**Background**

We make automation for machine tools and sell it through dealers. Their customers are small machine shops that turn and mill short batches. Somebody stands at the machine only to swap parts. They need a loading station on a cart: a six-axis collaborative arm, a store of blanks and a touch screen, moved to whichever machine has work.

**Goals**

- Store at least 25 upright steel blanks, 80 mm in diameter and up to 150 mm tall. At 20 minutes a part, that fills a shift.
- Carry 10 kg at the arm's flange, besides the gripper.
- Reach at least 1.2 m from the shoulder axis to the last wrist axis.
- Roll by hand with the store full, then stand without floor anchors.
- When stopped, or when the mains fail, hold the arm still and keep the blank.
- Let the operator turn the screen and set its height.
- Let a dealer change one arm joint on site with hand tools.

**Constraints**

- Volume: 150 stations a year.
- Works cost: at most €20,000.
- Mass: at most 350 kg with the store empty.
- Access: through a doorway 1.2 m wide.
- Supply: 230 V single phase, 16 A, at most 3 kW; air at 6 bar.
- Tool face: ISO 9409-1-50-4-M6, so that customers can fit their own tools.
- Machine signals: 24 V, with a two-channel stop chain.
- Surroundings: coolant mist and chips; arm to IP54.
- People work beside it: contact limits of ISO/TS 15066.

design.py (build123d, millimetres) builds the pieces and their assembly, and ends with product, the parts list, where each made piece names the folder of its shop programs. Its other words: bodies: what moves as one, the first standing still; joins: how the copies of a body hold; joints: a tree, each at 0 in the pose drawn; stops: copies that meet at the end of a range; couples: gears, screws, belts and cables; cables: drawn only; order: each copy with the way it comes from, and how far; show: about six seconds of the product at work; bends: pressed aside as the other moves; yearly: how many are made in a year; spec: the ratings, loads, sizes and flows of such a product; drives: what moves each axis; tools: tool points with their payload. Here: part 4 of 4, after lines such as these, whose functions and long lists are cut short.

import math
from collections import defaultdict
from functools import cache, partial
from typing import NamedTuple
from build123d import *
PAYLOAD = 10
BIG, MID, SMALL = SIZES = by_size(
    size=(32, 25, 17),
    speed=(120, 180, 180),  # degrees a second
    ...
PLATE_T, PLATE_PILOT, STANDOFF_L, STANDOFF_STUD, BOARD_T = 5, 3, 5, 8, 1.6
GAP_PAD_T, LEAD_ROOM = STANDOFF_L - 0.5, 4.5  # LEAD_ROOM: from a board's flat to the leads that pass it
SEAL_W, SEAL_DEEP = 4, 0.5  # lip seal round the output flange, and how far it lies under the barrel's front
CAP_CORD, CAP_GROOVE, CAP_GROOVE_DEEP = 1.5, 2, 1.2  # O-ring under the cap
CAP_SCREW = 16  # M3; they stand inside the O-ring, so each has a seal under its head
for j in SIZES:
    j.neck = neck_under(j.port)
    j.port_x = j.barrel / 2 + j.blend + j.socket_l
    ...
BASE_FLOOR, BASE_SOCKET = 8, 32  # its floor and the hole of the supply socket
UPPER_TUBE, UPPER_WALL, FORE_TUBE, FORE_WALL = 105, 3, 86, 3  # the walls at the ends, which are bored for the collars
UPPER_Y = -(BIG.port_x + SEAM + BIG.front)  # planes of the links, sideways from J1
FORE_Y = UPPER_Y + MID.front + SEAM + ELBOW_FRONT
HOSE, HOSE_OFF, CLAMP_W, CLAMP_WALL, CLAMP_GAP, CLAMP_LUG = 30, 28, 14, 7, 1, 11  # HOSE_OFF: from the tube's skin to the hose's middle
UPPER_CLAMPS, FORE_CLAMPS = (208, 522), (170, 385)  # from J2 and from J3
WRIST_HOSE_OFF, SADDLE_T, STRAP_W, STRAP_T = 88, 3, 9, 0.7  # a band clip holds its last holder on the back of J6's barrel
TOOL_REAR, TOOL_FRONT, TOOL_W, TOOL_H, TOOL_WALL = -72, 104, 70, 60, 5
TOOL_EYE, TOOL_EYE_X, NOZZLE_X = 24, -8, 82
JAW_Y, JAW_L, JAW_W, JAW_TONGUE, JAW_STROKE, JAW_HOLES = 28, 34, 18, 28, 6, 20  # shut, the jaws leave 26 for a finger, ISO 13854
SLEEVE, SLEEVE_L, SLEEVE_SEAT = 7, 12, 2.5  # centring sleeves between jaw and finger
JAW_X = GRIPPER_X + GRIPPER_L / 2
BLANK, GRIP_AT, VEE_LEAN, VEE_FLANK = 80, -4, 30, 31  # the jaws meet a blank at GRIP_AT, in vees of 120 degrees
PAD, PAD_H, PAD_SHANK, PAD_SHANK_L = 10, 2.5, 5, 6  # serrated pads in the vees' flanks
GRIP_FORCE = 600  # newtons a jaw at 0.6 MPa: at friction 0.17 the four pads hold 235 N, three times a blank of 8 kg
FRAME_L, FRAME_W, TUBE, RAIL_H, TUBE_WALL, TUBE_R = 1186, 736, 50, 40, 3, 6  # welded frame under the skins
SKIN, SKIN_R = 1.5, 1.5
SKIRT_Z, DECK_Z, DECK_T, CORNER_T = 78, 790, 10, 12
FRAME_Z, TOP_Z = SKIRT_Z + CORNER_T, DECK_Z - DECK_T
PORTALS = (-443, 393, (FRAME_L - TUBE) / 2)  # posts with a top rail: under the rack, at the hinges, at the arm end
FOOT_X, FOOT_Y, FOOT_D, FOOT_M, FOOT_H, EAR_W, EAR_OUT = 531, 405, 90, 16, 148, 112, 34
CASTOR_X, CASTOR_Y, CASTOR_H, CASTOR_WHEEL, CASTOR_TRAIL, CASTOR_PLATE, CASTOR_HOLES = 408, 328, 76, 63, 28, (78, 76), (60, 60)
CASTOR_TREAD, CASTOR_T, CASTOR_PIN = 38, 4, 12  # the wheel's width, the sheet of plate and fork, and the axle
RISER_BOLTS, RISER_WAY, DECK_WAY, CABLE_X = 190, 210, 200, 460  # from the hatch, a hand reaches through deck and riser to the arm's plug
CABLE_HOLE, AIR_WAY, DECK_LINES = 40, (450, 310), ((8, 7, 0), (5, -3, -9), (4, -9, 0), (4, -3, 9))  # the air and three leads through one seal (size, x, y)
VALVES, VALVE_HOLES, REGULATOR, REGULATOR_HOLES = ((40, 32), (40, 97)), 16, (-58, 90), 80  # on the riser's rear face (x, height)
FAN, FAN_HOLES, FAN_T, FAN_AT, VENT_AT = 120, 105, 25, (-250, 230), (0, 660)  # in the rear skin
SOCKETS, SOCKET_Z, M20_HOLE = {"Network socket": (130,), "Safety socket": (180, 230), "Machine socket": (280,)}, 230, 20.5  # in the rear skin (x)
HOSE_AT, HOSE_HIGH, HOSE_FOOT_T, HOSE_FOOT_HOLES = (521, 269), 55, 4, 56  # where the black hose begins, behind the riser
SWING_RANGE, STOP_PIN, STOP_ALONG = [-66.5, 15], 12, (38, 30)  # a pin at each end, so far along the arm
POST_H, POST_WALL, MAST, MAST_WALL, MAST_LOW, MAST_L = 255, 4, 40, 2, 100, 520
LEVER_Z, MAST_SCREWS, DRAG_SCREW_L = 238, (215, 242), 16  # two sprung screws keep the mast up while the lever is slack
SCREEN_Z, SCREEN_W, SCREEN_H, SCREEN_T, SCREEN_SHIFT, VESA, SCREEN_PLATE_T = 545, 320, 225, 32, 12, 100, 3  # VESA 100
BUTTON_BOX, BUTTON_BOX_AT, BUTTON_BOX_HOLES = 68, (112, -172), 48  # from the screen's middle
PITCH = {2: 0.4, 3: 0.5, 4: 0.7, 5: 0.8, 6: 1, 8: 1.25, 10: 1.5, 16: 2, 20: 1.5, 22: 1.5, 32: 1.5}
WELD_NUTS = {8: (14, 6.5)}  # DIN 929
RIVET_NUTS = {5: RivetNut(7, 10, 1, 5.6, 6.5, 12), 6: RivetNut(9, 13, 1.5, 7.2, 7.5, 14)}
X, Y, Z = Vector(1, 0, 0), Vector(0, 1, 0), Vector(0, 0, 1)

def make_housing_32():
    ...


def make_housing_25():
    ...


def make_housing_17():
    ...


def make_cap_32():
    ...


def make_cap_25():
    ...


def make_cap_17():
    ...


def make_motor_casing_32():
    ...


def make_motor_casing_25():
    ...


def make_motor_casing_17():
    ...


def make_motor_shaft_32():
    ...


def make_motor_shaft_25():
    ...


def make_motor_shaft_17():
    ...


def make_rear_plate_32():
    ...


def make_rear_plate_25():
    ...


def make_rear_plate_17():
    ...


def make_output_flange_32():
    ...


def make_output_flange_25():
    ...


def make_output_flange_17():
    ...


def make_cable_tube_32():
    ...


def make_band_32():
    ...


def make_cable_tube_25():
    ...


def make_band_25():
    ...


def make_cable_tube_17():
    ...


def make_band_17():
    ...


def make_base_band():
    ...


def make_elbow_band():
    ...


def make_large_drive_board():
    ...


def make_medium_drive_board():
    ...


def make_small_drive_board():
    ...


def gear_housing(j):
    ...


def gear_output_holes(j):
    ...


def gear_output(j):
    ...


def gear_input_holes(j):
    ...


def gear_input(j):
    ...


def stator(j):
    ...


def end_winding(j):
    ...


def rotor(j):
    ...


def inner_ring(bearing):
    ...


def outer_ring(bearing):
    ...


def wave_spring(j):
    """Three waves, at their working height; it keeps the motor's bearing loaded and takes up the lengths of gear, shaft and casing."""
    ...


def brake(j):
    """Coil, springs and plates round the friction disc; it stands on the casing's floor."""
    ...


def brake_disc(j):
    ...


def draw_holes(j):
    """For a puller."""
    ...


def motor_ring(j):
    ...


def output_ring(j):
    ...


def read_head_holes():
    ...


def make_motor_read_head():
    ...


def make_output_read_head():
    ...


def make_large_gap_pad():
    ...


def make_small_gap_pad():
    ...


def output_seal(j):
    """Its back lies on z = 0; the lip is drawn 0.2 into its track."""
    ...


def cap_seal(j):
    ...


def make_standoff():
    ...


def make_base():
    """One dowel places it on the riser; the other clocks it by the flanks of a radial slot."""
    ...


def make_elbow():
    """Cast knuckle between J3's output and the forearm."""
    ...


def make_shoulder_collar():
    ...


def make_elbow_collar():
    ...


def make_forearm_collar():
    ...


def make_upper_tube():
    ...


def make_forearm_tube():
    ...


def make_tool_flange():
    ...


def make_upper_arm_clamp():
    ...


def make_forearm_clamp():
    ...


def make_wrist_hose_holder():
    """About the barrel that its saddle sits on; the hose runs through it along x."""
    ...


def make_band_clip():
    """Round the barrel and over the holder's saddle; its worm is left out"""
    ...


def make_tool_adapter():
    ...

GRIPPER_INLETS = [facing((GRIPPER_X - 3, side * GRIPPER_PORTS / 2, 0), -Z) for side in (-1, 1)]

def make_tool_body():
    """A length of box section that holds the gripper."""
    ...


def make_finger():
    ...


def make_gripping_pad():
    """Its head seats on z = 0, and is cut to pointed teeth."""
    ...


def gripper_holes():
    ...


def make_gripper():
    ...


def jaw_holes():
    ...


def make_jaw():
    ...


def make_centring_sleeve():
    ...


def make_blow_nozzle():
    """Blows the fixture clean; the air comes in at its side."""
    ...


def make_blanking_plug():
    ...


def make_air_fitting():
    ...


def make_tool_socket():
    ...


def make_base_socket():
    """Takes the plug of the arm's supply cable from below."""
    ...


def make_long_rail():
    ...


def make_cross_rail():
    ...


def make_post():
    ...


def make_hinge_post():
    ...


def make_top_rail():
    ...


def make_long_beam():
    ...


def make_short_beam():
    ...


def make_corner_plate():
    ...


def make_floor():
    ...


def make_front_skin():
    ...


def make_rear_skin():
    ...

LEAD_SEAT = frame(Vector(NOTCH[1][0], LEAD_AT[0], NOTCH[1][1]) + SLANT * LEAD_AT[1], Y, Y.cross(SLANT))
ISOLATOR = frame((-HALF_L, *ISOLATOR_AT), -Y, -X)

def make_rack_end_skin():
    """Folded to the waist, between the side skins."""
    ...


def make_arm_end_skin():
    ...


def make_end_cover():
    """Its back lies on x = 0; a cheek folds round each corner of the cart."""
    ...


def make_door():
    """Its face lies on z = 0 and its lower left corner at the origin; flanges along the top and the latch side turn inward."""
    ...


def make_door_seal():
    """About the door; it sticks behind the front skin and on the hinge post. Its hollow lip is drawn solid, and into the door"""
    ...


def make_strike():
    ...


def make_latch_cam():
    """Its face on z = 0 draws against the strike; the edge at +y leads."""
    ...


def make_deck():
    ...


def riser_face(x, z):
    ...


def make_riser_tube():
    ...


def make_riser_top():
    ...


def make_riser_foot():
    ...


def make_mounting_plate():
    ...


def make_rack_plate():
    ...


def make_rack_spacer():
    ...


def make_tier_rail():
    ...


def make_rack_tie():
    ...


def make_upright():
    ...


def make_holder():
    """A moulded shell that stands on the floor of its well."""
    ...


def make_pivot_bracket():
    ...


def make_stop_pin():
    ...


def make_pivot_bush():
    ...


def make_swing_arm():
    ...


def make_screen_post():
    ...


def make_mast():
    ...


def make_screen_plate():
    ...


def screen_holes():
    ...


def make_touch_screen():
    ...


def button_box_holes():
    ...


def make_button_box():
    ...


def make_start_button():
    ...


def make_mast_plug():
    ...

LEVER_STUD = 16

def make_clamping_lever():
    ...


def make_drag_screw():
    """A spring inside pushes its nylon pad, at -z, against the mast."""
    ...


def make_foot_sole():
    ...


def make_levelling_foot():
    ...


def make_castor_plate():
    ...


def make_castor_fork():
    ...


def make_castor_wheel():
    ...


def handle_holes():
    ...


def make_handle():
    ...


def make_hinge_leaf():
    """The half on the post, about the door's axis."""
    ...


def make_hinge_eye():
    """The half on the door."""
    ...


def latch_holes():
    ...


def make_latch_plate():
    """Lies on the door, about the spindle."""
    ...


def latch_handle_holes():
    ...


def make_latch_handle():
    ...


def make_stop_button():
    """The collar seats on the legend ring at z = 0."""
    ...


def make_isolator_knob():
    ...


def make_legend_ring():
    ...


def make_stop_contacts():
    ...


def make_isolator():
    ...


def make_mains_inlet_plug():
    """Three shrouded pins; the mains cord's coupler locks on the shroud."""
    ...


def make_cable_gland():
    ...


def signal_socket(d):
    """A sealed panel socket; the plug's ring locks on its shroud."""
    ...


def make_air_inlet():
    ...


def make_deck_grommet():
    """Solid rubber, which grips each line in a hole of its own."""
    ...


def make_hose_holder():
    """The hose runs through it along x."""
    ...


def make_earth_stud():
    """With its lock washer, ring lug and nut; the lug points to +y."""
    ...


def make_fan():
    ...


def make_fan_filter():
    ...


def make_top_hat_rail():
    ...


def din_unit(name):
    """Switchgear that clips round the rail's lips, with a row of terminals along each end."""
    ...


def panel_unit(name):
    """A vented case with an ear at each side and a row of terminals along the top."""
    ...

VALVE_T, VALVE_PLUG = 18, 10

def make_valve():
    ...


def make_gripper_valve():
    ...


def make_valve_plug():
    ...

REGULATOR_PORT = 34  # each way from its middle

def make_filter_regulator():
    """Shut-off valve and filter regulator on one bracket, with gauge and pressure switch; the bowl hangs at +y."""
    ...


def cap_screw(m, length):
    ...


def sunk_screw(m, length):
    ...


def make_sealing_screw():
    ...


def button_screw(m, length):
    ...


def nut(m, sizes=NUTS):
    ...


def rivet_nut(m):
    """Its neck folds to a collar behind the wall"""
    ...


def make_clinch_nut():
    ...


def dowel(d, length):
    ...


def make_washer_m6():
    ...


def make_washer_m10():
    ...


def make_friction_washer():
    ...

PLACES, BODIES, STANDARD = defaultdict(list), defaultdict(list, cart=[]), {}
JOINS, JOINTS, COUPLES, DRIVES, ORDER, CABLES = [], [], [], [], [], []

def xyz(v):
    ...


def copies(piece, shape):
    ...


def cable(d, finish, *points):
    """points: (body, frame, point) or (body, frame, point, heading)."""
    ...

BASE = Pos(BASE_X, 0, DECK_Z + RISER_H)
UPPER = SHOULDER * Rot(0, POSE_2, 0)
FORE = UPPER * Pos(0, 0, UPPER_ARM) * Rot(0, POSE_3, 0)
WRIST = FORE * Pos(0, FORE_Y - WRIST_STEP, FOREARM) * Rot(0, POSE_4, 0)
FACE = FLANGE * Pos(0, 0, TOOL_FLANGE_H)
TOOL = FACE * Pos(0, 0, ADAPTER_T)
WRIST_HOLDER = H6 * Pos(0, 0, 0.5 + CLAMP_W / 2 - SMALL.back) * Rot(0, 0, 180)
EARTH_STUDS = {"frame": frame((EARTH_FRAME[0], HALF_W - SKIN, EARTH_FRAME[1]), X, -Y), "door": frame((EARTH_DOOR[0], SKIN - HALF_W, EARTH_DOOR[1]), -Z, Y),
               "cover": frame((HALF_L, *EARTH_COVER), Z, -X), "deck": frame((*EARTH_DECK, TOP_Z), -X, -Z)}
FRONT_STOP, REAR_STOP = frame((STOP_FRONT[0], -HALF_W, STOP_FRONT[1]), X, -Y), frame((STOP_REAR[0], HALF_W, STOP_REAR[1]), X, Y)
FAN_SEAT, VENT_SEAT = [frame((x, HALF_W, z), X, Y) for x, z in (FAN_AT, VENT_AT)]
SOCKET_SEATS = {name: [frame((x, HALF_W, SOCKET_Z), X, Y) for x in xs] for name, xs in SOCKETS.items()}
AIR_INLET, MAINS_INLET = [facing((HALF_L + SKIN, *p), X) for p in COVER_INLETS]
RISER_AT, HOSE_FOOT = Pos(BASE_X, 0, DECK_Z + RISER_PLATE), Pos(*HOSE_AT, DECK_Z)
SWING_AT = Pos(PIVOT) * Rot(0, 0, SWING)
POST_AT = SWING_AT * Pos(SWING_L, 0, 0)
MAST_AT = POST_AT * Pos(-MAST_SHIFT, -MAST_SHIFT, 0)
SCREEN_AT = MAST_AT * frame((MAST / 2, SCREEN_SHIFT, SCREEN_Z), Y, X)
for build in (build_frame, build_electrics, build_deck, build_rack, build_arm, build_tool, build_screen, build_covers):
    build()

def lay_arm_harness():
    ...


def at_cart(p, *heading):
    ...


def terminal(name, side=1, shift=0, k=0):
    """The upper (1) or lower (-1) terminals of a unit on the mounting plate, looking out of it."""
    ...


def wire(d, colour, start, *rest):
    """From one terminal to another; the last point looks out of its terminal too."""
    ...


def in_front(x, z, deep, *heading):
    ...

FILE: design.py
def lay_cabinet_wires():
    lane, above, lugs = 553, 712, {name: ("door" if name == "door" else "cart", at, (0, 18, 4), (0, 1, 0.5)) for name, at in EARTH_STUDS.items()}
    isolator, stops = [("cart", ISOLATOR, (x, -20, -SKIN - 60), -Z) for x in (-10, 10)], [("cart", at, (0, 0, -SKIN - 45), -Z) for at in (FRONT_STOP, REAR_STOP)]
    wire(9, "black", ("cart", MAINS_INLET, (0, 0, -12), -Z), at_cart((450, -60, 200)), at_cart((-150, 90, 200), -X), at_cart((-350, 130, 560), Z), at_cart((PORTALS[0], 140, 690), -X), isolator[1])
    wire(7, "grey", isolator[0], at_cart((PORTALS[0], 160, 690), X), in_front(-385, 590, 140, -Y), in_front(-368, 548, 80), terminal("Breaker", -1))
    wire(5, "brown", terminal("Breaker"), in_front(-335, 692, 32, X), terminal("Terminal row", 1, -25))
    wire(5, "brown", terminal("Terminal row", -1, -20), terminal("Supply 48 V", 1, -75))
    wire(4, "brown", terminal("Terminal row", 1, 25), in_front(-225, above, 30, X), in_front(-30, above + 6, 55, X), terminal("Supply 24 V"))
    wire(4, "green", terminal("Terminal row", -1, -42), in_front(-405, 500, 22, -Y), in_front(-400, 370, 20, -Y), in_front(-385, 300, 8), lugs["frame"])
    wire(4, "green", terminal("Terminal row", -1, 40), in_front(-245, lane, 100, Z), at_cart((80, -100, 330)), at_cart((200, -300, 560)), lugs["door"])  # hangs slack for the door's swing
    wire(4, "green", terminal("Terminal row", -1, 28), in_front(-257, lane - 5, 110, Z), at_cart((100, 60, 230)), at_cart((450, 20, 200)), lugs["cover"])
    wire(4, "green", terminal("Terminal row", 1, 0), in_front(-285, above, 25, Y), lugs["deck"])
    wire(7, "red", terminal("Supply 48 V", 1, 10), terminal("Fuse holder", -1, -8))
    wire(7, "red", terminal("Fuse holder", 1, -8), in_front(-197, 697, 40, X), terminal("Contactor", 1, -8))
    wire(7, "red", terminal("Contactor", -1), in_front(-141, 565, 45, X), terminal("Contactor", -1, 0, 1))
    wire(7, "red", terminal("Contactor", 1, -4, 1), in_front(-80, above, 80, X), in_front(140, above, 40, X), terminal("Brake chopper", 1, -50))
    wire(7, "black", terminal("Supply 48 V", 1, 110), in_front(-105, lane, 70, Z), in_front(-60, lane - 8, 110, X), in_front(50, lane - 8, 110, X), in_front(110, 650, 70, Y), in_front(165, above + 8, 55, X),
         terminal("Brake chopper", 1, -25))
    wire(2.5, "yellow", terminal("Fuse holder", 1, 9), in_front(-180, 690, 62, X), in_front(-105, 700, 62, X), terminal("Safety relay", 1, -18))
    for d, colour, start, y in ((12, "black", terminal("Brake chopper", 1, 50), 4), (5, "grey", terminal("Controller", 1, 85), -6), (3, "yellow", terminal("Safety relay", 1, 18), -11)):
        wire(d, colour, start, *[in_front(x, start[2][1] + 30, 130) for x in (0, 350) if x > start[2][0]], at_cart((CABLE_X, 70 + y, 700), -Y), at_cart((CABLE_X, y, TOP_Z - 8), Z), ("cart", BASE, (0, y, -20), -Z))
    wire(4, "blue", terminal("Supply 24 V", -1, 12), in_front(30, lane - 5, 50, X), in_front(85, 562, 35, X), terminal("Controller", 1, -85))
    wire(3, "blue", terminal("Supply 24 V", -1, -12), in_front(-32, lane, 58, -X), terminal("Safety relay", -1, 18))
    wire(3, "blue", terminal("Supply 24 V", 1, 12), in_front(30, 705, 50, X), terminal("Network switch"))
    for colour, shift in (("red", -2), ("blue", 2)):
        wire(2, colour, terminal("Supply 24 V", -1, shift), in_front(shift - 55, 320, 40, -Y), ("cart", FAN_SEAT, (FAN / 2, shift, -SKIN - FAN_T / 2), X))
    wire(5, "blue", terminal("Network switch", -1, 6), in_front(90, 560, 55, X), terminal("Controller", 1, -65))
    wire(5, "yellow", terminal("Safety relay", -1, 10), in_front(-25, lane, 90, X), in_front(140, 575, 60, X), terminal("Controller", 1, -20))
    for k in (0, 1):
        wire(2.5, "yellow", terminal("Safety relay", 1, -7 - 5 * k), in_front(-92, 704 - 8 * k, 70, -X), terminal("Contactor", 1, 15, k))
    wire(5, "yellow", terminal("Safety relay", -1, -16), in_front(-90, lane + 8, 130, Z), at_cart((-350, -150, 690)), stops[0])
    wire(5, "yellow", terminal("Safety relay", 1, 6), in_front(-55, above, 100, Z), in_front(20, 700, 160, X), in_front(420, 690, 150, X), stops[1])
    starts = terminal("Network switch", -1, -6), terminal("Safety relay", -1, -7), terminal("Safety relay", -1, 1), terminal("Controller", 1, 70)
    for k, (start, seat) in enumerate(zip(starts, sum(SOCKET_SEATS.values(), []))):  # to the machine
        x, deep = start[2][0], 135 + 8 * k
        wire(6, "grey", start, in_front(x, lane + 3, 90, Z), in_front(x, 490, deep, -Y), in_front(seat.position.X, SOCKET_Z + 70, deep, -Y), ("cart", seat, (0, 0, -12), -Z))
    wire(7, "black", terminal("Controller", 1, -40), in_front(145, 580, 110, Z), at_cart((-300, -140, 540)), ("cart", LEAD_SEAT, (0, 0, -15), Z), ("cart", LEAD_SEAT, (0, 0, 26), Z), at_cart((-565, -120, 590)),
         ("screen arm", SWING_AT, (-90, -14, 0), X), ("screen arm", SWING_AT, (-TUBE / 2, -14, 0), X), ("screen arm", SWING_AT, (30, -14, 0), X), ("screen arm", POST_AT, (-30, 0, 0), X), ("screen arm", MAST_AT, (0, 0, 30), Z),
         ("screen arm", MAST_AT, (0, 0, MAST_LOW + MAST_L + 4), Z), ("screen arm", SCREEN_AT, (-SCREEN_SHIFT, 102, SCREEN_PLATE_T), -Z))
    wire(4, "black", ("screen arm", SCREEN_AT, (BUTTON_BOX_AT[0], -SCREEN_H / 2, 20), -Y), ("screen arm", SCREEN_AT, (BUTTON_BOX_AT[0], BUTTON_BOX_AT[1] + 40, 20), Y))


HOSE_START, HOSE_END = (HOSE_FOOT * Pos(-HOSE / 2, 0, HOSE_HIGH)).position, Vector(-20, 46, 246)


def lay_hoses():
    upper, fore = (UPPER_TUBE / 2 + HOSE_OFF, UPPER_Y), (FORE_TUBE / 2 + HOSE_OFF, FORE_Y)
    start, end = X, Vector(-0.4, -0.5, 0.75)
    cable(HOSE, "black rubber", at_cart(HOSE_START, start), at_cart(HOSE_START + start * HOSE, start), *map(at_cart, ((622, 235, 805), (640, 90, 708), (630, -90, 735), (600, -236, 846), (535, -262, 954), (495, -262, 1087))),
          *[("upper arm", UPPER, (*upper, z), Z) for z in UPPER_CLAMPS], *[("upper arm", UPPER, p) for p in ((105, -185, 605), (193, -185, 665), (297, -165, 697), (360, -55, 692))],
          *[("forearm", UPPER, p) for p in ((290, 35, 692), (162, 52, 694), (20, 55, 700))], *[("forearm", FORE, (*fore, z), Z) for z in FORE_CLAMPS],
          *[("wrist 2", WRIST_HOLDER, (x, WRIST_HOSE_OFF, 0), X) for x in (-HOSE / 2, HOSE / 2)], ("wrist 2", WRIST, (36, 80, 190)), ("wrist 2", WRIST, HOSE_END, end))

    def service_loop(d, finish, start, wide, *rest):
        """From the hose's end to the tool, with slack for a third of a turn of J6 each way; it stays behind the edge of the tier above."""
        cable(d, finish, ("wrist 2", WRIST, HOSE_END + start, end), *[("flange", TOOL, p) for p in ((153 + wide / 2, 48 - wide, -58), (159 + wide / 2, 96, -48), (116, 126 + wide, -48))], *rest)

    for p, side in zip(GRIPPER_INLETS, (-1, 1)):
        inlet = TOOL * Pos(0, 0, TOOL_WALL) * p
        service_loop(6, "#3f86d8 plastic", Y * (-5 * side), 5 * side, ("flange", TOOL, (85, 70 + 8 * side, -62 + 5 * side)), ("flange", inlet, (0, 0, 30), -Z), ("flange", inlet, (0, 0, 17), -Z))
    service_loop(6, "#3f86d8 plastic", X * -8, 14, ("flange", TOOL, (85, 105, 5)), ("flange", TOOL, (NOZZLE_X, 56, TOOL_H - 4)), ("flange", TOOL, (NOZZLE_X, 20, TOOL_H + 7), -Y))
    service_loop(4, "black rubber", X * 8, -12, *[("flange", TOOL, p) for p in ((80, 102, -40), (58, 70, -36), (90, 40, -32))], ("flange", TOOL, (JAW_X - 7, 30, TOOL_WALL), Z))

    regulator = RISER_AT * riser_face(*REGULATOR)
    air, switches, *coils = [[at_cart((AIR_WAY[0] + x, AIR_WAY[1] + y, DECK_Z + z), Z) for z in (-40, 12)] for _, x, y in DECK_LINES]
    wire(8, "#3f86d8", ("cart", AIR_INLET, (0, 0, -12), -Z), at_cart((470, -100, 420)), at_cart((450, 230, 600)), *air, ("cart", regulator, (20, 20, 150), -X),
         ("cart", regulator, (-75, 0, 70), -Z), ("cart", regulator, (-REGULATOR_PORT, 0, 28), -X))
    wire(5, "black", terminal("Controller", 1, 50), in_front(300, 590, 75, X), in_front(425, 660, 45), *switches, at_cart(HOSE_START - Z * 8, -start))
    for k, spot in enumerate(VALVES):
        valve = RISER_AT * riser_face(*spot)
        wire(6, "#3f86d8", ("cart", regulator, (REGULATOR_PORT, 6 - 12 * k, 28), X), ("cart", valve, (-28, 36, 40)), ("cart", valve, (0, 25.5, VALVE_T / 2), (0, 1, 0.6)))
        wire(4, "black", terminal("Controller", 1, 10 + 15 * k), in_front(300, 596 + 5 * k, 68, X), in_front(420, 665, 35 - 6 * k), *coils[k], ("cart", valve, (40, 0, 95)), ("cart", valve, (55, 0, VALVE_T - 0.2), Z))
        for x in (-9.5, 9.5)[k:]:  # the gripper takes both outlets, the nozzle one
            wire(6, "#3f86d8", ("cart", valve, (x, -25.5, VALVE_T / 2), (0, -1, 0.6)), ("cart", valve, (x - 10, -36, 60), Z), at_cart(HOSE_START + Vector(0, 0.6 * x, 7 * k), -start))


lay_arm_harness()
lay_cabinet_wires()
lay_hoses()


# ================================================================ the product
def posture(seconds, *angles, jaws=None):
    return {"move": {**{f"J{k}": a for k, a in enumerate(angles, 1)}, **({} if jaws is None else {"left jaw": jaws, "right jaw": jaws})}, "seconds": seconds}


SHOW = [
    posture(0.7, -23, 17, 10, -7, 0, -43, jaws=JAW_STROKE), posture(0.6, -12.2, 30.5, 25.3, -5.2, 0, -32.2), posture(0.3, jaws=GRIP_AT), posture(0.3, -12.2, 29.1, 27.8, -1.3, 0, -32.2),
    posture(0.6, -22, 8, 8, 0, 0, -42), posture(1.2, 100, 8, 8, 0, 0, 0), posture(1.1, 108, 60, 52, 82, 88, -90), posture(0.3, jaws=JAW_STROKE),
    posture(1, 100, 8, 8, 0, 0, 0), posture(1, 0, 0, 0, 0, 0, 0, jaws=0)]


def made(material, finish, *names):
    return {name: {"folder": name.lower().replace(" ", "_"), "material": material, "finish": finish} for name in names}


def sized(*names):
    return [f"{name} {j.size}" for name in names for j in SIZES]


def bought(name, finish, grams, *threads, material="mild steel S235"):
    return {"bought": name, "finish": finish, "material": material, "grams": grams, **({"threads": [t for some in threads for t in some]} if threads else {})}


def inside_thread(holes):
    return [{"male": False, "d": holes.d, "pitch": PITCH[holes.d], "from": xyz(p.position), "to": xyz((p * Pos(0, 0, -holes.depth)).position)} for p in holes.places]


def thread(m, z0, z1, male=True):
    return [{"male": male, "d": m, "pitch": PITCH[m], "from": [0, 0, z0], "to": [0, 0, z1]}]


def joint_units(j):
    n = j.size
    gear = f"strain wave reducer, hollow unit {n}, high-torque series, {j.ratio} to 1, {j.gear_rated} N m, bore {j.gear_bore}, with two dowel holes"
    motor = f"frameless torque motor {j.stator} x {j.stack} bore {j.rotor_bore}, {j.torque} N m, 48 V {j.amps} A, wound for {j.speed * j.ratio // 6} rpm"
    holding = f"spring-applied brake {j.brake} x {j.brake_h}, {j.brake_torque} N m, 48 V 7.5 W"
    (bearing, _, outer, _), (bore, sheet, _, newtons), pullers = j.motor_bearing, j.wave, inside_thread(draw_holes(j))
    return {f"Gear housing {n}": bought(gear, "steel", j.gear_grams[0], material=GEAR_STEEL),
            f"Gear output {n}": bought(gear, "steel", j.gear_grams[1], inside_thread(gear_output_holes(j)), material=GEAR_STEEL),
            f"Wave generator {n}": bought(gear, "steel", j.gear_grams[2], inside_thread(gear_input_holes(j)), material=GEAR_STEEL),
            f"Stator {n}": bought(motor, "blackened steel", j.motor_grams[0], material="electrical steel M270-35A"),
            f"End winding {n}": bought(motor, "copper", j.motor_grams[1] / 2, material="copper"),
            f"Rotor {n}": bought(motor, "steel", j.motor_grams[2]),
            f"Brake {n}": bought(holding, "blackened steel", 0.85 * j.brake_grams), f"Brake disc {n}": bought(holding, "steel", 0.15 * j.brake_grams),
            f"Wave spring {n}": {**bought(f"wave spring washer for bearing {bearing}, {outer - 0.4:g} x {bore} x {sheet}, {newtons} N", "steel", round((outer ** 2 - bore ** 2) * sheet / 170, 1), material="spring steel"), "flexible": True},
            f"Motor ring {n}": bought(f"magnetic encoder ring {j.ring} x {j.shaft_tail} on a steel hub, absolute 17 bit", "blackened steel", round(j.ring ** 2 / 100), pullers),
            f"Output ring {n}": bought(f"magnetic encoder ring {j.ring} x {j.tube_bearing[1]} on a steel hub, absolute 19 bit", "blackened steel", round(j.ring ** 2 / 70), pullers),
            f"Output seal {n}": bought(f"rotary shaft seal {j.seal_track} x {j.lip} x {SEAL_W}, low-friction lip without spring, greased", "black rubber", round(j.lip / 12), material="rubber NBR"),
            f"Cap seal {n}": {"bought": f"ORING {j.cap_seal - CAP_CORD:g}x{CAP_CORD}"}, "Dowel {}x{}".format(*j.dowel): {"bought": "ISO2338 {}x{}".format(*j.dowel)},
            **{f"Bearing {j.tube_bearing[0]} {side}": {"bought": f"BEARING {j.tube_bearing[0]}"} for side in ("inner", "outer")}}


WHITE, GREY, BLUE, BLACK = "#eceef0 paint", "#d5d8db paint", "#a5bfe4 plastic", "black plastic"
ALUMINIUM, STEEL, SHEET, STAINLESS = "aluminium 6061-T6", "mild steel S235", "steel DC01", "stainless steel 304"
BRASS, GEAR_STEEL, BALL_STEEL = "brass C360", "alloy steel 42CrMo4", "bearing steel 100Cr6"
GRIPPER, CASTOR = f"parallel gripper with a double-acting air cylinder and a wedge, {GRIP_FORCE} N a jaw at 6 bar, stroke {2 * JAW_STROKE} a jaw, fingers to 160, with a closing spring and two position switches", f"heavy-duty low swivel castor {CASTOR_WHEEL} x {CASTOR_TREAD}, cast nylon wheel, 250 kg"
HINGE, LATCH, BUTTONS = "concealed cabinet hinge 120 degrees, weld-on", "cabinet lever latch with lock, quarter turn", "push button station, one start button, 24 V"
E_STOP, MAIN_SWITCH, LARGE_BEARING = "red mushroom head 40 for a 22 mm hole, latching, turn to release", "rotary isolator switch, two poles, 230 V 25 A", "ball bearing 6807-2RS, 35 x 47 x 7"
FOOT = "levelling foot M16, pad 90, with a bonded rubber sole"

PIECES = {
    **made("aluminium A356", WHITE, *sized("Housing"), "Elbow"),
    **made(ALUMINIUM, WHITE, *sized("Cap"), "Base", "Upper tube", "Forearm tube", "Shoulder collar", "Elbow collar", "Forearm collar"),
    **made(ALUMINIUM, "aluminium", *sized("Motor casing", "Rear plate"), "Tool flange", "Tool adapter", "Tool body", "Finger"),
    **made("aluminium 7075-T6", "aluminium", *sized("Output flange")),
    **made("steel C45", "blackened steel", *sized("Motor shaft")),
    **made(STAINLESS, "stainless steel", *sized("Cable tube")),
    **made("silicone", BLUE, *sized("Band"), "Base band"), **made("silicone", "#b9bdc2 plastic", "Elbow band"),
    **made("FR4", "green", "Large drive board", "Medium drive board", "Small drive board"),
    **made("PA12", BLACK, "Upper arm clamp", "Forearm clamp"),
    **made(STEEL, GREY, "Long rail", "Cross rail", "Post", "Hinge post", "Top rail", "Long beam", "Short beam", "Corner plate", "Strike", "Deck", "Riser tube", "Riser top", "Riser foot",
           "Pivot bracket", "Stop pin", "Pivot bush", "Swing arm", "Screen post", "Mast", "Screen plate"),
    **made(SHEET, GREY, "Floor", "Front skin", "Rear skin", "Rack end skin", "Arm end skin", "Door"), **made(SHEET, "#141517 paint", "End cover"),
    **made("galvanised steel DX51D", "zinc steel", "Mounting plate"), **made(STEEL, "zinc steel", "Latch cam"),
    **made(ALUMINIUM, GREY, "Rack plate", "Rack spacer", "Upright", "Tier rail", "Rack tie"),
    **made("PA6-GF30", BLACK, "Holder"),
    **joint_units(BIG), **joint_units(MID), **joint_units(SMALL),
    "Bearing 6807 inner": bought(LARGE_BEARING, "steel", 11, material=BALL_STEEL), "Bearing 6807 outer": bought(LARGE_BEARING, "steel", 18, material=BALL_STEEL),
    "Motor read head": bought("encoder read head, absolute, 3.3 V", BLACK, 3, inside_thread(read_head_holes()), material="PBT-GF30"),
    "Output read head": bought("encoder read head, absolute, with a turn counter that needs no battery, 3.3 V", BLACK, 2, inside_thread(read_head_holes()), material="PBT-GF30"),
    **{f"{size} gap pad": bought(f"thermal gap pad {j.gap_pad[0]} x {j.gap_pad[1]} x {GAP_PAD_T}, 6 W/m K, self-adhesive", "grey plastic", grams, material="silicone") for size, j, grams in (("Large", BIG, 4.5), ("Small", SMALL, 2.5))},
    "Standoff": bought("hexagon standoff M3 x 5 + 8", "brass", 1.5, thread(3, 0, -STANDOFF_STUD), thread(3, STANDOFF_L, 1, False), material=BRASS),
    "Sealing screw": bought(f"countersunk socket screw M3 x {CAP_SCREW} with an O-ring under its head", "stainless steel", 0.9, thread(3, -1.9, -CAP_SCREW), material=STAINLESS),
    "Base socket": bought("circular connector M32, panel socket, 2 x 60 A + 6 signal pins", "steel", 90, thread(BASE_SOCKET, -4, -BASE_FLOOR - 20), material=BRASS),

    "Tool socket": bought("circular connector M8, panel socket for CAN, with a cap that terminates the bus", "steel", 6, thread(8, 0, -9), material=BRASS),
    "Gripper": bought(GRIPPER, "aluminium", 620, *map(inside_thread, gripper_holes()), material=ALUMINIUM), "Jaw": bought(GRIPPER, "steel", 200, inside_thread(jaw_holes()), material=GEAR_STEEL),
    "Gripping pad": bought(f"serrated gripper pad {PAD} with press-in shank {PAD_SHANK}, hardened 58 HRC", "blackened steel", 2.2, material="tool steel O1"),
    "Centring sleeve": bought(f"centring sleeve {SLEEVE} x {SLEEVE_L}, hardened and ground", "steel", 0.4, material=BALL_STEEL),
    "Air fitting": bought("push-in fitting M5, tube 6", "steel", 8, thread(5, 0, -4), material=BRASS),
    "Blow nozzle": bought("air blow nozzle M8, tube 6", "#6d747c plastic", 35, thread(8, 0, -TOOL_WALL), material="acetal (POM)"),
    "Blanking plug": bought("blanking plug 24", BLACK, 2, material="TPE"),
    "Castor plate": bought(CASTOR, "zinc steel", 225), "Castor fork": bought(CASTOR, "zinc steel", 205), "Castor wheel": bought(CASTOR, "white plastic", 115, material="PA6"),
    "Levelling foot": bought(FOOT, "stainless steel", 600, thread(FOOT_M, 36, FOOT_H), material=STAINLESS), "Foot sole": bought(FOOT, "black rubber", 23, material="rubber NBR"),
    "Door seal": bought("self-adhesive lip profile for cabinet doors, 2.7 m", "black rubber", 110, material="rubber EPDM"),
    "Handle": bought("bow handle 110, M6", BLACK, 50, inside_thread(handle_holes()), material=ALUMINIUM),
    "Hinge leaf": bought(HINGE, "zinc steel", 40), "Hinge eye": bought(HINGE, GREY, 28),
    "Latch plate": bought(LATCH, "chrome", 150, inside_thread(latch_holes()), material="zinc"), "Latch handle": bought(LATCH, "chrome", 120, inside_thread(latch_handle_holes()), material="zinc"),
    "Touch screen": bought("touch screen 13.3 inch, 24 V 18 W, VESA 100", "#1b1c1f plastic", 2100, inside_thread(screen_holes()), material=ALUMINIUM),
    "Button box": bought(BUTTONS, "#e3cf3c plastic", 130, inside_thread(button_box_holes()), material="PC"), "Start button": bought(BUTTONS, BLACK, 20, material="PC"),
    "Mast plug": bought("square tube plug 40 x 2 with cable hole", BLACK, 12, material="HDPE"),
    "Clamping lever": bought("clamping lever 63, stud M8 x 16", BLACK, 60, thread(8, 0, -LEVER_STUD), material="zinc"),
    "Drag screw": bought(f"spring plunger M8 x {DRAG_SCREW_L} with a nylon pad, 70 N", "blackened steel", 4, thread(8, 0, 1 - DRAG_SCREW_L)),
    "Friction washer": bought("friction washer 30 x 10.5 x 1", "white plastic", 1, material="PA6"),
    "Stop button": bought(E_STOP, "#a3201a plastic", 35, thread(22, 0, -13), material="PC"), "Stop contacts": bought("emergency stop contact block with ring nut M22, two opening contacts, 24 V", BLACK, 40, thread(22, 0, -12, False), material="PA6"),
    "Legend ring": bought("legend ring 56 for a stop button", "#d9b04a plastic", 2, material="PC"),
    "Isolator knob": bought("isolator knob 22 mm, locks in off with a padlock", "#a3201a plastic", 40, thread(22, 0, -13), material="PC"), "Isolator": bought(MAIN_SWITCH, BLACK, 120, thread(22, 0, -12, False), material="PA6"),
    "Fan": bought("fan 120 x 25, 24 V 4 W", BLACK, 160, material="PBT-GF30"), "Fan filter": bought("fan grille 120 with filter mat, IP54", "grey plastic", 60, material="ABS"),
    "Mains inlet plug": bought("mains inlet, locking panel plug M20, two poles and earth, 230 V 20 A", BLACK, 22, thread(20, 0, -12), material="PA6"), "Air inlet": bought("bulkhead push-in union M20, tube 8", "steel", 45, thread(20, 0, -12), material=BRASS),
    "Deck grommet": bought("sealing grommet for a hole of 40, for four lines of 4 to 8, IP65", "black rubber", 25, material="rubber EPDM"), "Cable gland": bought("cable gland M20, for cables of 6 to 12", BLACK, 14, thread(20, 0, -12), material="PA6"),
    **{name: bought(f"circular connector M20, panel socket, {kind}, IP67", "steel", 35, thread(20, 0, -12), material=BRASS)
       for name, kind in zip(SOCKETS, ("Ethernet", "8 pins, 24 V, with a bridging plug", "19 pins, 24 V"))},
    "Earth stud": bought("earth stud M6, weld-on, with lock washer, ring lug and nut", "copper", 9),
    "Top-hat rail": bought("top-hat rail 35 x 7.5, EN 60715", "zinc steel", 165),
    "Breaker": bought("circuit breaker, two poles, 230 V C16", "light grey plastic", 240, material="PA6"),
    "Terminal row": bought("terminal blocks 6 mm2 with earth terminals, 16 ways", "grey plastic", 220, material="PA6"),
    "Fuse holder": bought("fuse holder, two ways 10 x 38, with fuses of 30 A and 2 A for 250 V DC", "light grey plastic", 130, material="PA6"),
    "Contactor": bought("contactor 60 V 63 A, coil 24 V", "grey plastic", 480, material="PA6"),
    "Safety relay": bought("safety relay 24 V, four two-channel inputs, three instant and three delayed contacts of 60 V 4 A", "yellow plastic", 360, material="PC"),
    "Supply 24 V": bought("power supply 230 V to 24 V 10 A with four fused outputs, for top-hat rail", "aluminium", 950, material=ALUMINIUM),
    "Network switch": bought("network switch, five ports, 24 V 3 W", "blue plastic", 260, material="PC"),
    "Supply 48 V": bought("enclosed power supply 230 V to 48 V 52 A, with fan", "aluminium", 3300, material=ALUMINIUM),
    "Controller": bought("industrial computer with CAN and 16 inputs and outputs, 24 V 45 W", "dark grey paint", 4200, material=ALUMINIUM),
    "Brake chopper": bought("brake chopper 48 V with resistor 200 W", "aluminium", 800, material=ALUMINIUM),
    "Valve": bought("solenoid valve 5/2, 24 V 3 W, tube 6", "aluminium", 130, material=ALUMINIUM),
    "Gripper valve": bought("solenoid valve 5/2 with two coils, stays as last set, 24 V 3 W, tube 6", "aluminium", 190, material=ALUMINIUM),
    "Valve plug": bought("plug for a push-in fitting, tube 6", "blue plastic", 0.6, material="PBT-GF30"),
    "Hose holder": bought("conduit holder 30 with strain relief, on a high foot", BLACK, 55, material="PA6-GF30"),
    "Wrist hose holder": bought("conduit holder 30 with strain relief, on a slotted saddle", "light grey plastic", 40, material="PA6-GF30"),
    "Band clip": {**bought(f"worm-drive hose clip 80-100, band {STRAP_W}", "stainless steel", 20, material=STAINLESS), "flexible": True},
    "Filter regulator": bought("filter regulator with gauge, pressure switch and a lockable shut-off valve that vents, 10 bar", "grey plastic", 380, material=ALUMINIUM),
    **{f"Nut M{m}": {"bought": f"ISO10511 M{m}"} for m in (4, 8, 10)}, "Nut M16": {"bought": "ISO4032 M16"}, "Clinch nut": {"bought": "CLINCH M4"},
    **{f"Rivet nut M{m}": bought(f"blind rivet nut M{m}, flat head, sheet 0.5-3, steel", "zinc steel", grams, thread(m, -RIVET_NUTS[m].neck_l, -RIVET_NUTS[m].length, False)) for m, grams in ((5, 2), (6, 4.3))},
    "Weld nut M8": bought("hexagon weld nut DIN 929 M8", GREY, 6, thread(8, 0, WELD_NUTS[8][1], False)),
    "Nut M20": bought("panel nut M20 x 1.5", "steel", 10, thread(20, 0, 5, False), material=BRASS), "Nut M32": bought("panel nut M32 x 1.5", "steel", 18, thread(32, 0, 5, False), material=BRASS),
    "Washer M6": {"bought": "ISO7089 M6"}, "Washer M10": {"bought": "ISO7089 M10"}, "Dowel 6x14": {"bought": "ISO2338 6x14"}, "Dowel 8x20": {"bought": "ISO2338 8x20"},
    **{name: {"bought": standard} for name, standard in STANDARD.items()}}

if __name__ == "__main__":
    assembly = Compound(children=[
        *copies("Housing 32", make_housing_32()),  # Housing 32
        *copies("Housing 25", make_housing_25()),  # Housing 25
        *copies("Housing 17", make_housing_17()),  # Housing 17
        *copies("Elbow", make_elbow()),  # Elbow
        *copies("Cap 32", make_cap_32()),  # Cap 32
        *copies("Cap 25", make_cap_25()),  # Cap 25
        *copies("Cap 17", make_cap_17()),  # Cap 17
        *copies("Base", make_base()),  # Base
        *copies("Upper tube", make_upper_tube()),  # Upper tube
        *copies("Forearm tube", make_forearm_tube()),  # Forearm tube
        *copies("Shoulder collar", make_shoulder_collar()),  # Shoulder collar
        *copies("Elbow collar", make_elbow_collar()),  # Elbow collar
        *copies("Forearm collar", make_forearm_collar()),  # Forearm collar
        *copies("Motor casing 32", make_motor_casing_32()),  # Motor casing 32
        *copies("Motor casing 25", make_motor_casing_25()),  # Motor casing 25
        *copies("Motor casing 17", make_motor_casing_17()),  # Motor casing 17
        *copies("Rear plate 32", make_rear_plate_32()),  # Rear plate 32
        *copies("Rear plate 25", make_rear_plate_25()),  # Rear plate 25
        *copies("Rear plate 17", make_rear_plate_17()),  # Rear plate 17
        *copies("Tool flange", make_tool_flange()),  # Tool flange
        *copies("Tool adapter", make_tool_adapter()),  # Tool adapter
        *copies("Tool body", make_tool_body()),  # Tool body
        *copies("Finger", make_finger()),  # Finger
        *copies("Output flange 32", make_output_flange_32()),  # Output flange 32
        *copies("Output flange 25", make_output_flange_25()),  # Output flange 25
        *copies("Output flange 17", make_output_flange_17()),  # Output flange 17
        *copies("Motor shaft 32", make_motor_shaft_32()),  # Motor shaft 32
        *copies("Motor shaft 25", make_motor_shaft_25()),  # Motor shaft 25
        *copies("Motor shaft 17", make_motor_shaft_17()),  # Motor shaft 17
        *copies("Cable tube 32", make_cable_tube_32()),  # Cable tube 32
        *copies("Cable tube 25", make_cable_tube_25()),  # Cable tube 25
        *copies("Cable tube 17", make_cable_tube_17()),  # Cable tube 17
        *copies("Band 32", make_band_32()),  # Band 32
        *copies("Band 25", make_band_25()),  # Band 25
        *copies("Band 17", make_band_17()),  # Band 17
        *copies("Base band", make_base_band()),  # Base band
        *copies("Elbow band", make_elbow_band()),  # Elbow band
        *copies("Large drive board", make_large_drive_board()),  # Large drive board
        *copies("Medium drive board", make_medium_drive_board()),  # Medium drive board
        *copies("Small drive board", make_small_drive_board()),  # Small drive board
        *copies("Upper arm clamp", make_upper_arm_clamp()),  # Upper arm clamp
        *copies("Forearm clamp", make_forearm_clamp()),  # Forearm clamp
        *copies("Long rail", make_long_rail()),  # Long rail
        *copies("Cross rail", make_cross_rail()),  # Cross rail
        *copies("Post", make_post()),  # Post
        *copies("Hinge post", make_hinge_post()),  # Hinge post
        *copies("Top rail", make_top_rail()),  # Top rail
        *copies("Long beam", make_long_beam()),  # Long beam
        *copies("Short beam", make_short_beam()),  # Short beam
        *copies("Corner plate", make_corner_plate()),  # Corner plate
        *copies("Strike", make_strike()),  # Strike
        *copies("Deck", make_deck()),  # Deck
        *copies("Riser tube", make_riser_tube()),  # Riser tube
        *copies("Riser top", make_riser_top()),  # Riser top
        *copies("Riser foot", make_riser_foot()),  # Riser foot
        *copies("Pivot bracket", make_pivot_bracket()),  # Pivot bracket
        *copies("Stop pin", make_stop_pin()),  # Stop pin
        *copies("Pivot bush", make_pivot_bush()),  # Pivot bush
        *copies("Swing arm", make_swing_arm()),  # Swing arm
        *copies("Screen post", make_screen_post()),  # Screen post
        *copies("Mast", make_mast()),  # Mast
        *copies("Screen plate", make_screen_plate()),  # Screen plate
        *copies("Floor", make_floor()),  # Floor
        *copies("Front skin", make_front_skin()),  # Front skin
        *copies("Rear skin", make_rear_skin()),  # Rear skin
        *copies("Rack end skin", make_rack_end_skin()),  # Rack end skin
        *copies("Arm end skin", make_arm_end_skin()),  # Arm end skin
        *copies("Door", make_door()),  # Door
        *copies("End cover", make_end_cover()),  # End cover
        *copies("Mounting plate", make_mounting_plate()),  # Mounting plate
        *copies("Latch cam", make_latch_cam()),  # Latch cam
        *copies("Rack plate", make_rack_plate()),  # Rack plate
        *copies("Rack spacer", make_rack_spacer()),  # Rack spacer
        *copies("Upright", make_upright()),  # Upright
        *copies("Tier rail", make_tier_rail()),  # Tier rail
        *copies("Rack tie", make_rack_tie()),  # Rack tie
        *copies("Holder", make_holder()),  # Holder
        *copies("Gear housing 32", gear_housing(BIG)),  # Gear housing 32
        *copies("Gear output 32", gear_output(BIG)),  # Gear output 32
        *copies("Wave generator 32", gear_input(BIG)),  # Wave generator 32
        *copies("Stator 32", stator(BIG)),  # Stator 32
        *copies("End winding 32", end_winding(BIG)),  # End winding 32
        *copies("Rotor 32", rotor(BIG)),  # Rotor 32
        *copies("Brake 32", brake(BIG)),  # Brake 32
        *copies("Brake disc 32", brake_disc(BIG)),  # Brake disc 32
        *copies("Wave spring 32", wave_spring(BIG)),  # Wave spring 32
        *copies("Motor ring 32", motor_ring(BIG)),  # Motor ring 32
        *copies("Output ring 32", output_ring(BIG)),  # Output ring 32
        *copies("Output seal 32", output_seal(BIG)),  # Output seal 32
        *copies("Cap seal 32", cap_seal(BIG)),  # Cap seal 32
        *copies("Bearing 6805 inner", inner_ring(BIG.tube_bearing)),  # Bearing 6805 inner
        *copies("Bearing 6805 outer", outer_ring(BIG.tube_bearing)),  # Bearing 6805 outer
        *copies("Gear housing 25", gear_housing(MID)),  # Gear housing 25
        *copies("Gear output 25", gear_output(MID)),  # Gear output 25
        *copies("Wave generator 25", gear_input(MID)),  # Wave generator 25
        *copies("Stator 25", stator(MID)),  # Stator 25
        *copies("End winding 25", end_winding(MID)),  # End winding 25
        *copies("Rotor 25", rotor(MID)),  # Rotor 25
        *copies("Brake 25", brake(MID)),  # Brake 25
        *copies("Brake disc 25", brake_disc(MID)),  # Brake disc 25
        *copies("Wave spring 25", wave_spring(MID)),  # Wave spring 25
        *copies("Motor ring 25", motor_ring(MID)),  # Motor ring 25
        *copies("Output ring 25", output_ring(MID)),  # Output ring 25
        *copies("Output seal 25", output_seal(MID)),  # Output seal 25
        *copies("Cap seal 25", cap_seal(MID)),  # Cap seal 25
        *copies("Bearing 6803 inner", inner_ring(MID.tube_bearing)),  # Bearing 6803 inner
        *copies("Bearing 6803 outer", outer_ring(MID.tube_bearing)),  # Bearing 6803 outer
        *copies("Gear housing 17", gear_housing(SMALL)),  # Gear housing 17
        *copies("Gear output 17", gear_output(SMALL)),  # Gear output 17
        *copies("Wave generator 17", gear_input(SMALL)),  # Wave generator 17
        *copies("Stator 17", stator(SMALL)),  # Stator 17
        *copies("End winding 17", end_winding(SMALL)),  # End winding 17
        *copies("Rotor 17", rotor(SMALL)),  # Rotor 17
        *copies("Brake 17", brake(SMALL)),  # Brake 17
        *copies("Brake disc 17", brake_disc(SMALL)),  # Brake disc 17
        *copies("Wave spring 17", wave_spring(SMALL)),  # Wave spring 17
        *copies("Motor ring 17", motor_ring(SMALL)),  # Motor ring 17
        *copies("Output ring 17", output_ring(SMALL)),  # Output ring 17
        *copies("Output seal 17", output_seal(SMALL)),  # Output seal 17
        *copies("Cap seal 17", cap_seal(SMALL)),  # Cap seal 17
        *copies("Bearing 6801 inner", inner_ring(SMALL.tube_bearing)),  # Bearing 6801 inner
        *copies("Bearing 6801 outer", outer_ring(SMALL.tube_bearing)),  # Bearing 6801 outer
        *copies("Bearing 6807 inner", inner_ring(BIG.motor_bearing)),  # Bearing 6807 inner
        *copies("Bearing 6807 outer", outer_ring(BIG.motor_bearing)),  # Bearing 6807 outer
        *copies("Motor read head", make_motor_read_head()),  # Motor read head
        *copies("Output read head", make_output_read_head()),  # Output read head
        *copies("Large gap pad", make_large_gap_pad()),  # Large gap pad
        *copies("Small gap pad", make_small_gap_pad()),  # Small gap pad
        *copies("Standoff", make_standoff()),  # Standoff
        *copies("Sealing screw", make_sealing_screw()),  # Sealing screw
        *copies("Base socket", make_base_socket()),  # Base socket
        *copies("Tool socket", make_tool_socket()),  # Tool socket
        *copies("Gripper", make_gripper()),  # Gripper
        *copies("Jaw", make_jaw()),  # Jaw
        *copies("Gripping pad", make_gripping_pad()),  # Gripping pad
        *copies("Centring sleeve", make_centring_sleeve()),  # Centring sleeve
        *copies("Air fitting", make_air_fitting()),  # Air fitting
        *copies("Blow nozzle", make_blow_nozzle()),  # Blow nozzle
        *copies("Blanking plug", make_blanking_plug()),  # Blanking plug
        *copies("Castor plate", make_castor_plate()),  # Castor plate
        *copies("Castor fork", make_castor_fork()),  # Castor fork
        *copies("Castor wheel", make_castor_wheel()),  # Castor wheel
        *copies("Levelling foot", make_levelling_foot()),  # Levelling foot
        *copies("Foot sole", make_foot_sole()),  # Foot sole
        *copies("Door seal", make_door_seal()),  # Door seal
        *copies("Handle", make_handle()),  # Handle
        *copies("Hinge leaf", make_hinge_leaf()),  # Hinge leaf
        *copies("Hinge eye", make_hinge_eye()),  # Hinge eye
        *copies("Latch plate", make_latch_plate()),  # Latch plate
        *copies("Latch handle", make_latch_handle()),  # Latch handle
        *copies("Touch screen", make_touch_screen()),  # Touch screen
        *copies("Button box", make_button_box()),  # Button box
        *copies("Start button", make_start_button()),  # Start button
        *copies("Mast plug", make_mast_plug()),  # Mast plug
        *copies("Clamping lever", make_clamping_lever()),  # Clamping lever
        *copies("Drag screw", make_drag_screw()),  # Drag screw
        *copies("Friction washer", make_friction_washer()),  # Friction washer
        *copies("Stop button", make_stop_button()),  # Stop button
        *copies("Stop contacts", make_stop_contacts()),  # Stop contacts
        *copies("Legend ring", make_legend_ring()),  # Legend ring
        *copies("Isolator knob", make_isolator_knob()),  # Isolator knob
        *copies("Isolator", make_isolator()),  # Isolator
        *copies("Fan", make_fan()),  # Fan
        *copies("Fan filter", make_fan_filter()),  # Fan filter
        *copies("Mains inlet plug", make_mains_inlet_plug()),  # Mains inlet plug
        *copies("Air inlet", make_air_inlet()),  # Air inlet
        *copies("Deck grommet", make_deck_grommet()),  # Deck grommet
        *copies("Cable gland", make_cable_gland()),  # Cable gland
        *copies("Network socket", signal_socket(23)),  # Network socket
        *copies("Safety socket", signal_socket(22)),  # Safety socket
        *copies("Machine socket", signal_socket(23.5)),  # Machine socket
        *copies("Earth stud", make_earth_stud()),  # Earth stud
        *copies("Top-hat rail", make_top_hat_rail()),  # Top-hat rail
        *copies("Breaker", din_unit("Breaker")),  # Breaker
        *copies("Terminal row", din_unit("Terminal row")),  # Terminal row
        *copies("Fuse holder", din_unit("Fuse holder")),  # Fuse holder
        *copies("Contactor", din_unit("Contactor")),  # Contactor
        *copies("Safety relay", din_unit("Safety relay")),  # Safety relay
        *copies("Supply 24 V", din_unit("Supply 24 V")),  # Supply 24 V
        *copies("Network switch", din_unit("Network switch")),  # Network switch
        *copies("Supply 48 V", panel_unit("Supply 48 V")),  # Supply 48 V
        *copies("Controller", panel_unit("Controller")),  # Controller
        *copies("Brake chopper", panel_unit("Brake chopper")),  # Brake chopper
        *copies("Valve", make_valve()),  # Valve
        *copies("Gripper valve", make_gripper_valve()),  # Gripper valve
        *copies("Valve plug", make_valve_plug()),  # Valve plug
        *copies("Hose holder", make_hose_holder()),  # Hose holder
        *copies("Wrist hose holder", make_wrist_hose_holder()),  # Wrist hose holder
        *copies("Band clip", make_band_clip()),  # Band clip
        *copies("Filter regulator", make_filter_regulator()),  # Filter regulator
        *copies("Nut M4", nut(4)),  # Nut M4
        *copies("Nut M8", nut(8)),  # Nut M8
        *copies("Nut M10", nut(10)),  # Nut M10
        *copies("Nut M16", nut(16)),  # Nut M16
        *copies("Clinch nut", make_clinch_nut()),  # Clinch nut
        *copies("Rivet nut M5", rivet_nut(5)),  # Rivet nut M5
        *copies("Rivet nut M6", rivet_nut(6)),  # Rivet nut M6
        *copies("Weld nut M8", nut(8, WELD_NUTS)),  # Weld nut M8
        *copies("Nut M20", nut(20)),  # Nut M20
        *copies("Nut M32", nut(32)),  # Nut M32
        *copies("Washer M6", make_washer_m6()),  # Washer M6
        *copies("Washer M10", make_washer_m10()),  # Washer M10
        *copies("Dowel 3x8", dowel(3, 8)),  # Dowel 3x8
        *copies("Dowel 4x10", dowel(4, 10)),  # Dowel 4x10
        *copies("Dowel 5x12", dowel(5, 12)),  # Dowel 5x12
        *copies("Dowel 6x14", dowel(6, 14)),  # Dowel 6x14
        *copies("Dowel 8x20", dowel(8, 20)),  # Dowel 8x20
        *copies("Button screw M3x5", button_screw(3, 5)),  # Button screw M3x5
        *copies("Button screw M4x6", button_screw(4, 6)),  # Button screw M4x6
        *copies("Button screw M4x8", button_screw(4, 8)),  # Button screw M4x8
        *copies("Button screw M4x10", button_screw(4, 10)),  # Button screw M4x10
        *copies("Button screw M4x12", button_screw(4, 12)),  # Button screw M4x12
        *copies("Button screw M4x16", button_screw(4, 16)),  # Button screw M4x16
        *copies("Button screw M4x40", button_screw(4, 40)),  # Button screw M4x40
        *copies("Button screw M5x16", button_screw(5, 16)),  # Button screw M5x16
        *copies("Button screw M5x20", button_screw(5, 20)),  # Button screw M5x20
        *copies("Button screw M6x12", button_screw(6, 12)),  # Button screw M6x12
        *copies("Button screw M6x20", button_screw(6, 20)),  # Button screw M6x20
        *copies("Button screw M6x25", button_screw(6, 25)),  # Button screw M6x25
        *copies("Cap screw M2x8", cap_screw(2, 8)),  # Cap screw M2x8
        *copies("Cap screw M3x8", cap_screw(3, 8)),  # Cap screw M3x8
        *copies("Cap screw M3x12", cap_screw(3, 12)),  # Cap screw M3x12
        *copies("Cap screw M3x16", cap_screw(3, 16)),  # Cap screw M3x16
        *copies("Cap screw M3x20", cap_screw(3, 20)),  # Cap screw M3x20
        *copies("Cap screw M3x25", cap_screw(3, 25)),  # Cap screw M3x25
        *copies("Cap screw M4x10", cap_screw(4, 10)),  # Cap screw M4x10
        *copies("Cap screw M4x20", cap_screw(4, 20)),  # Cap screw M4x20
        *copies("Cap screw M4x25", cap_screw(4, 25)),  # Cap screw M4x25
        *copies("Cap screw M5x12", cap_screw(5, 12)),  # Cap screw M5x12
        *copies("Cap screw M5x25", cap_screw(5, 25)),  # Cap screw M5x25
        *copies("Cap screw M6x16", cap_screw(6, 16)),  # Cap screw M6x16
        *copies("Cap screw M6x20", cap_screw(6, 20)),  # Cap screw M6x20
        *copies("Cap screw M8x25", cap_screw(8, 25)),  # Cap screw M8x25
        *copies("Cap screw M10x25", cap_screw(10, 25)),  # Cap screw M10x25
        *copies("Cap screw M10x75", cap_screw(10, 75)),  # Cap screw M10x75
        *copies("Sunk screw M4x10", sunk_screw(4, 10)),  # Sunk screw M4x10
        *copies("Sunk screw M4x12", sunk_screw(4, 12)),  # Sunk screw M4x12
        *copies("Sunk screw M5x12", sunk_screw(5, 12)),  # Sunk screw M5x12
        *copies("Sunk screw M5x16", sunk_screw(5, 16)),  # Sunk screw M5x16
        *copies("Sunk screw M5x20", sunk_screw(5, 20)),  # Sunk screw M5x20
        *copies("Sunk screw M5x25", sunk_screw(5, 25)),  # Sunk screw M5x25
        *copies("Sunk screw M8x25", sunk_screw(8, 25)),  # Sunk screw M8x25
        *copies("Sunk screw M8x35", sunk_screw(8, 35)),  # Sunk screw M8x35
    ])

product = {
    "name": "CNC tending station with a six-axis collaborative arm",
    "yearly": 150,
    "pieces": PIECES,
    "bodies": dict(BODIES),
    "joins": JOINS,
    "joints": JOINTS,  # the ranges are the bare arm's; with the hose on, the controller keeps each axis within what the hose allows
    "stops": [{"joint": "screen arm", "at": end, "between": ["Swing arm-1", f"Stop pin-{k}"]} for k, end in enumerate(SWING_RANGE, 1)],
    "bends": [["Door seal-1", "Door-1"]],
    "couples": COUPLES,
    "drives": DRIVES,
    "tools": [{"on": "Tool flange-1", "at": xyz(FACE.position), "payload_kg": PAYLOAD}],
    "cables": CABLES,
    "order": ORDER,  # cores are drawn in as the joints are coupled, and plugged in with the caps off again; that is left out
    "show": SHOW,
    "spec": {"grams": 300000, "volts": 230, "watts": 3000},
}
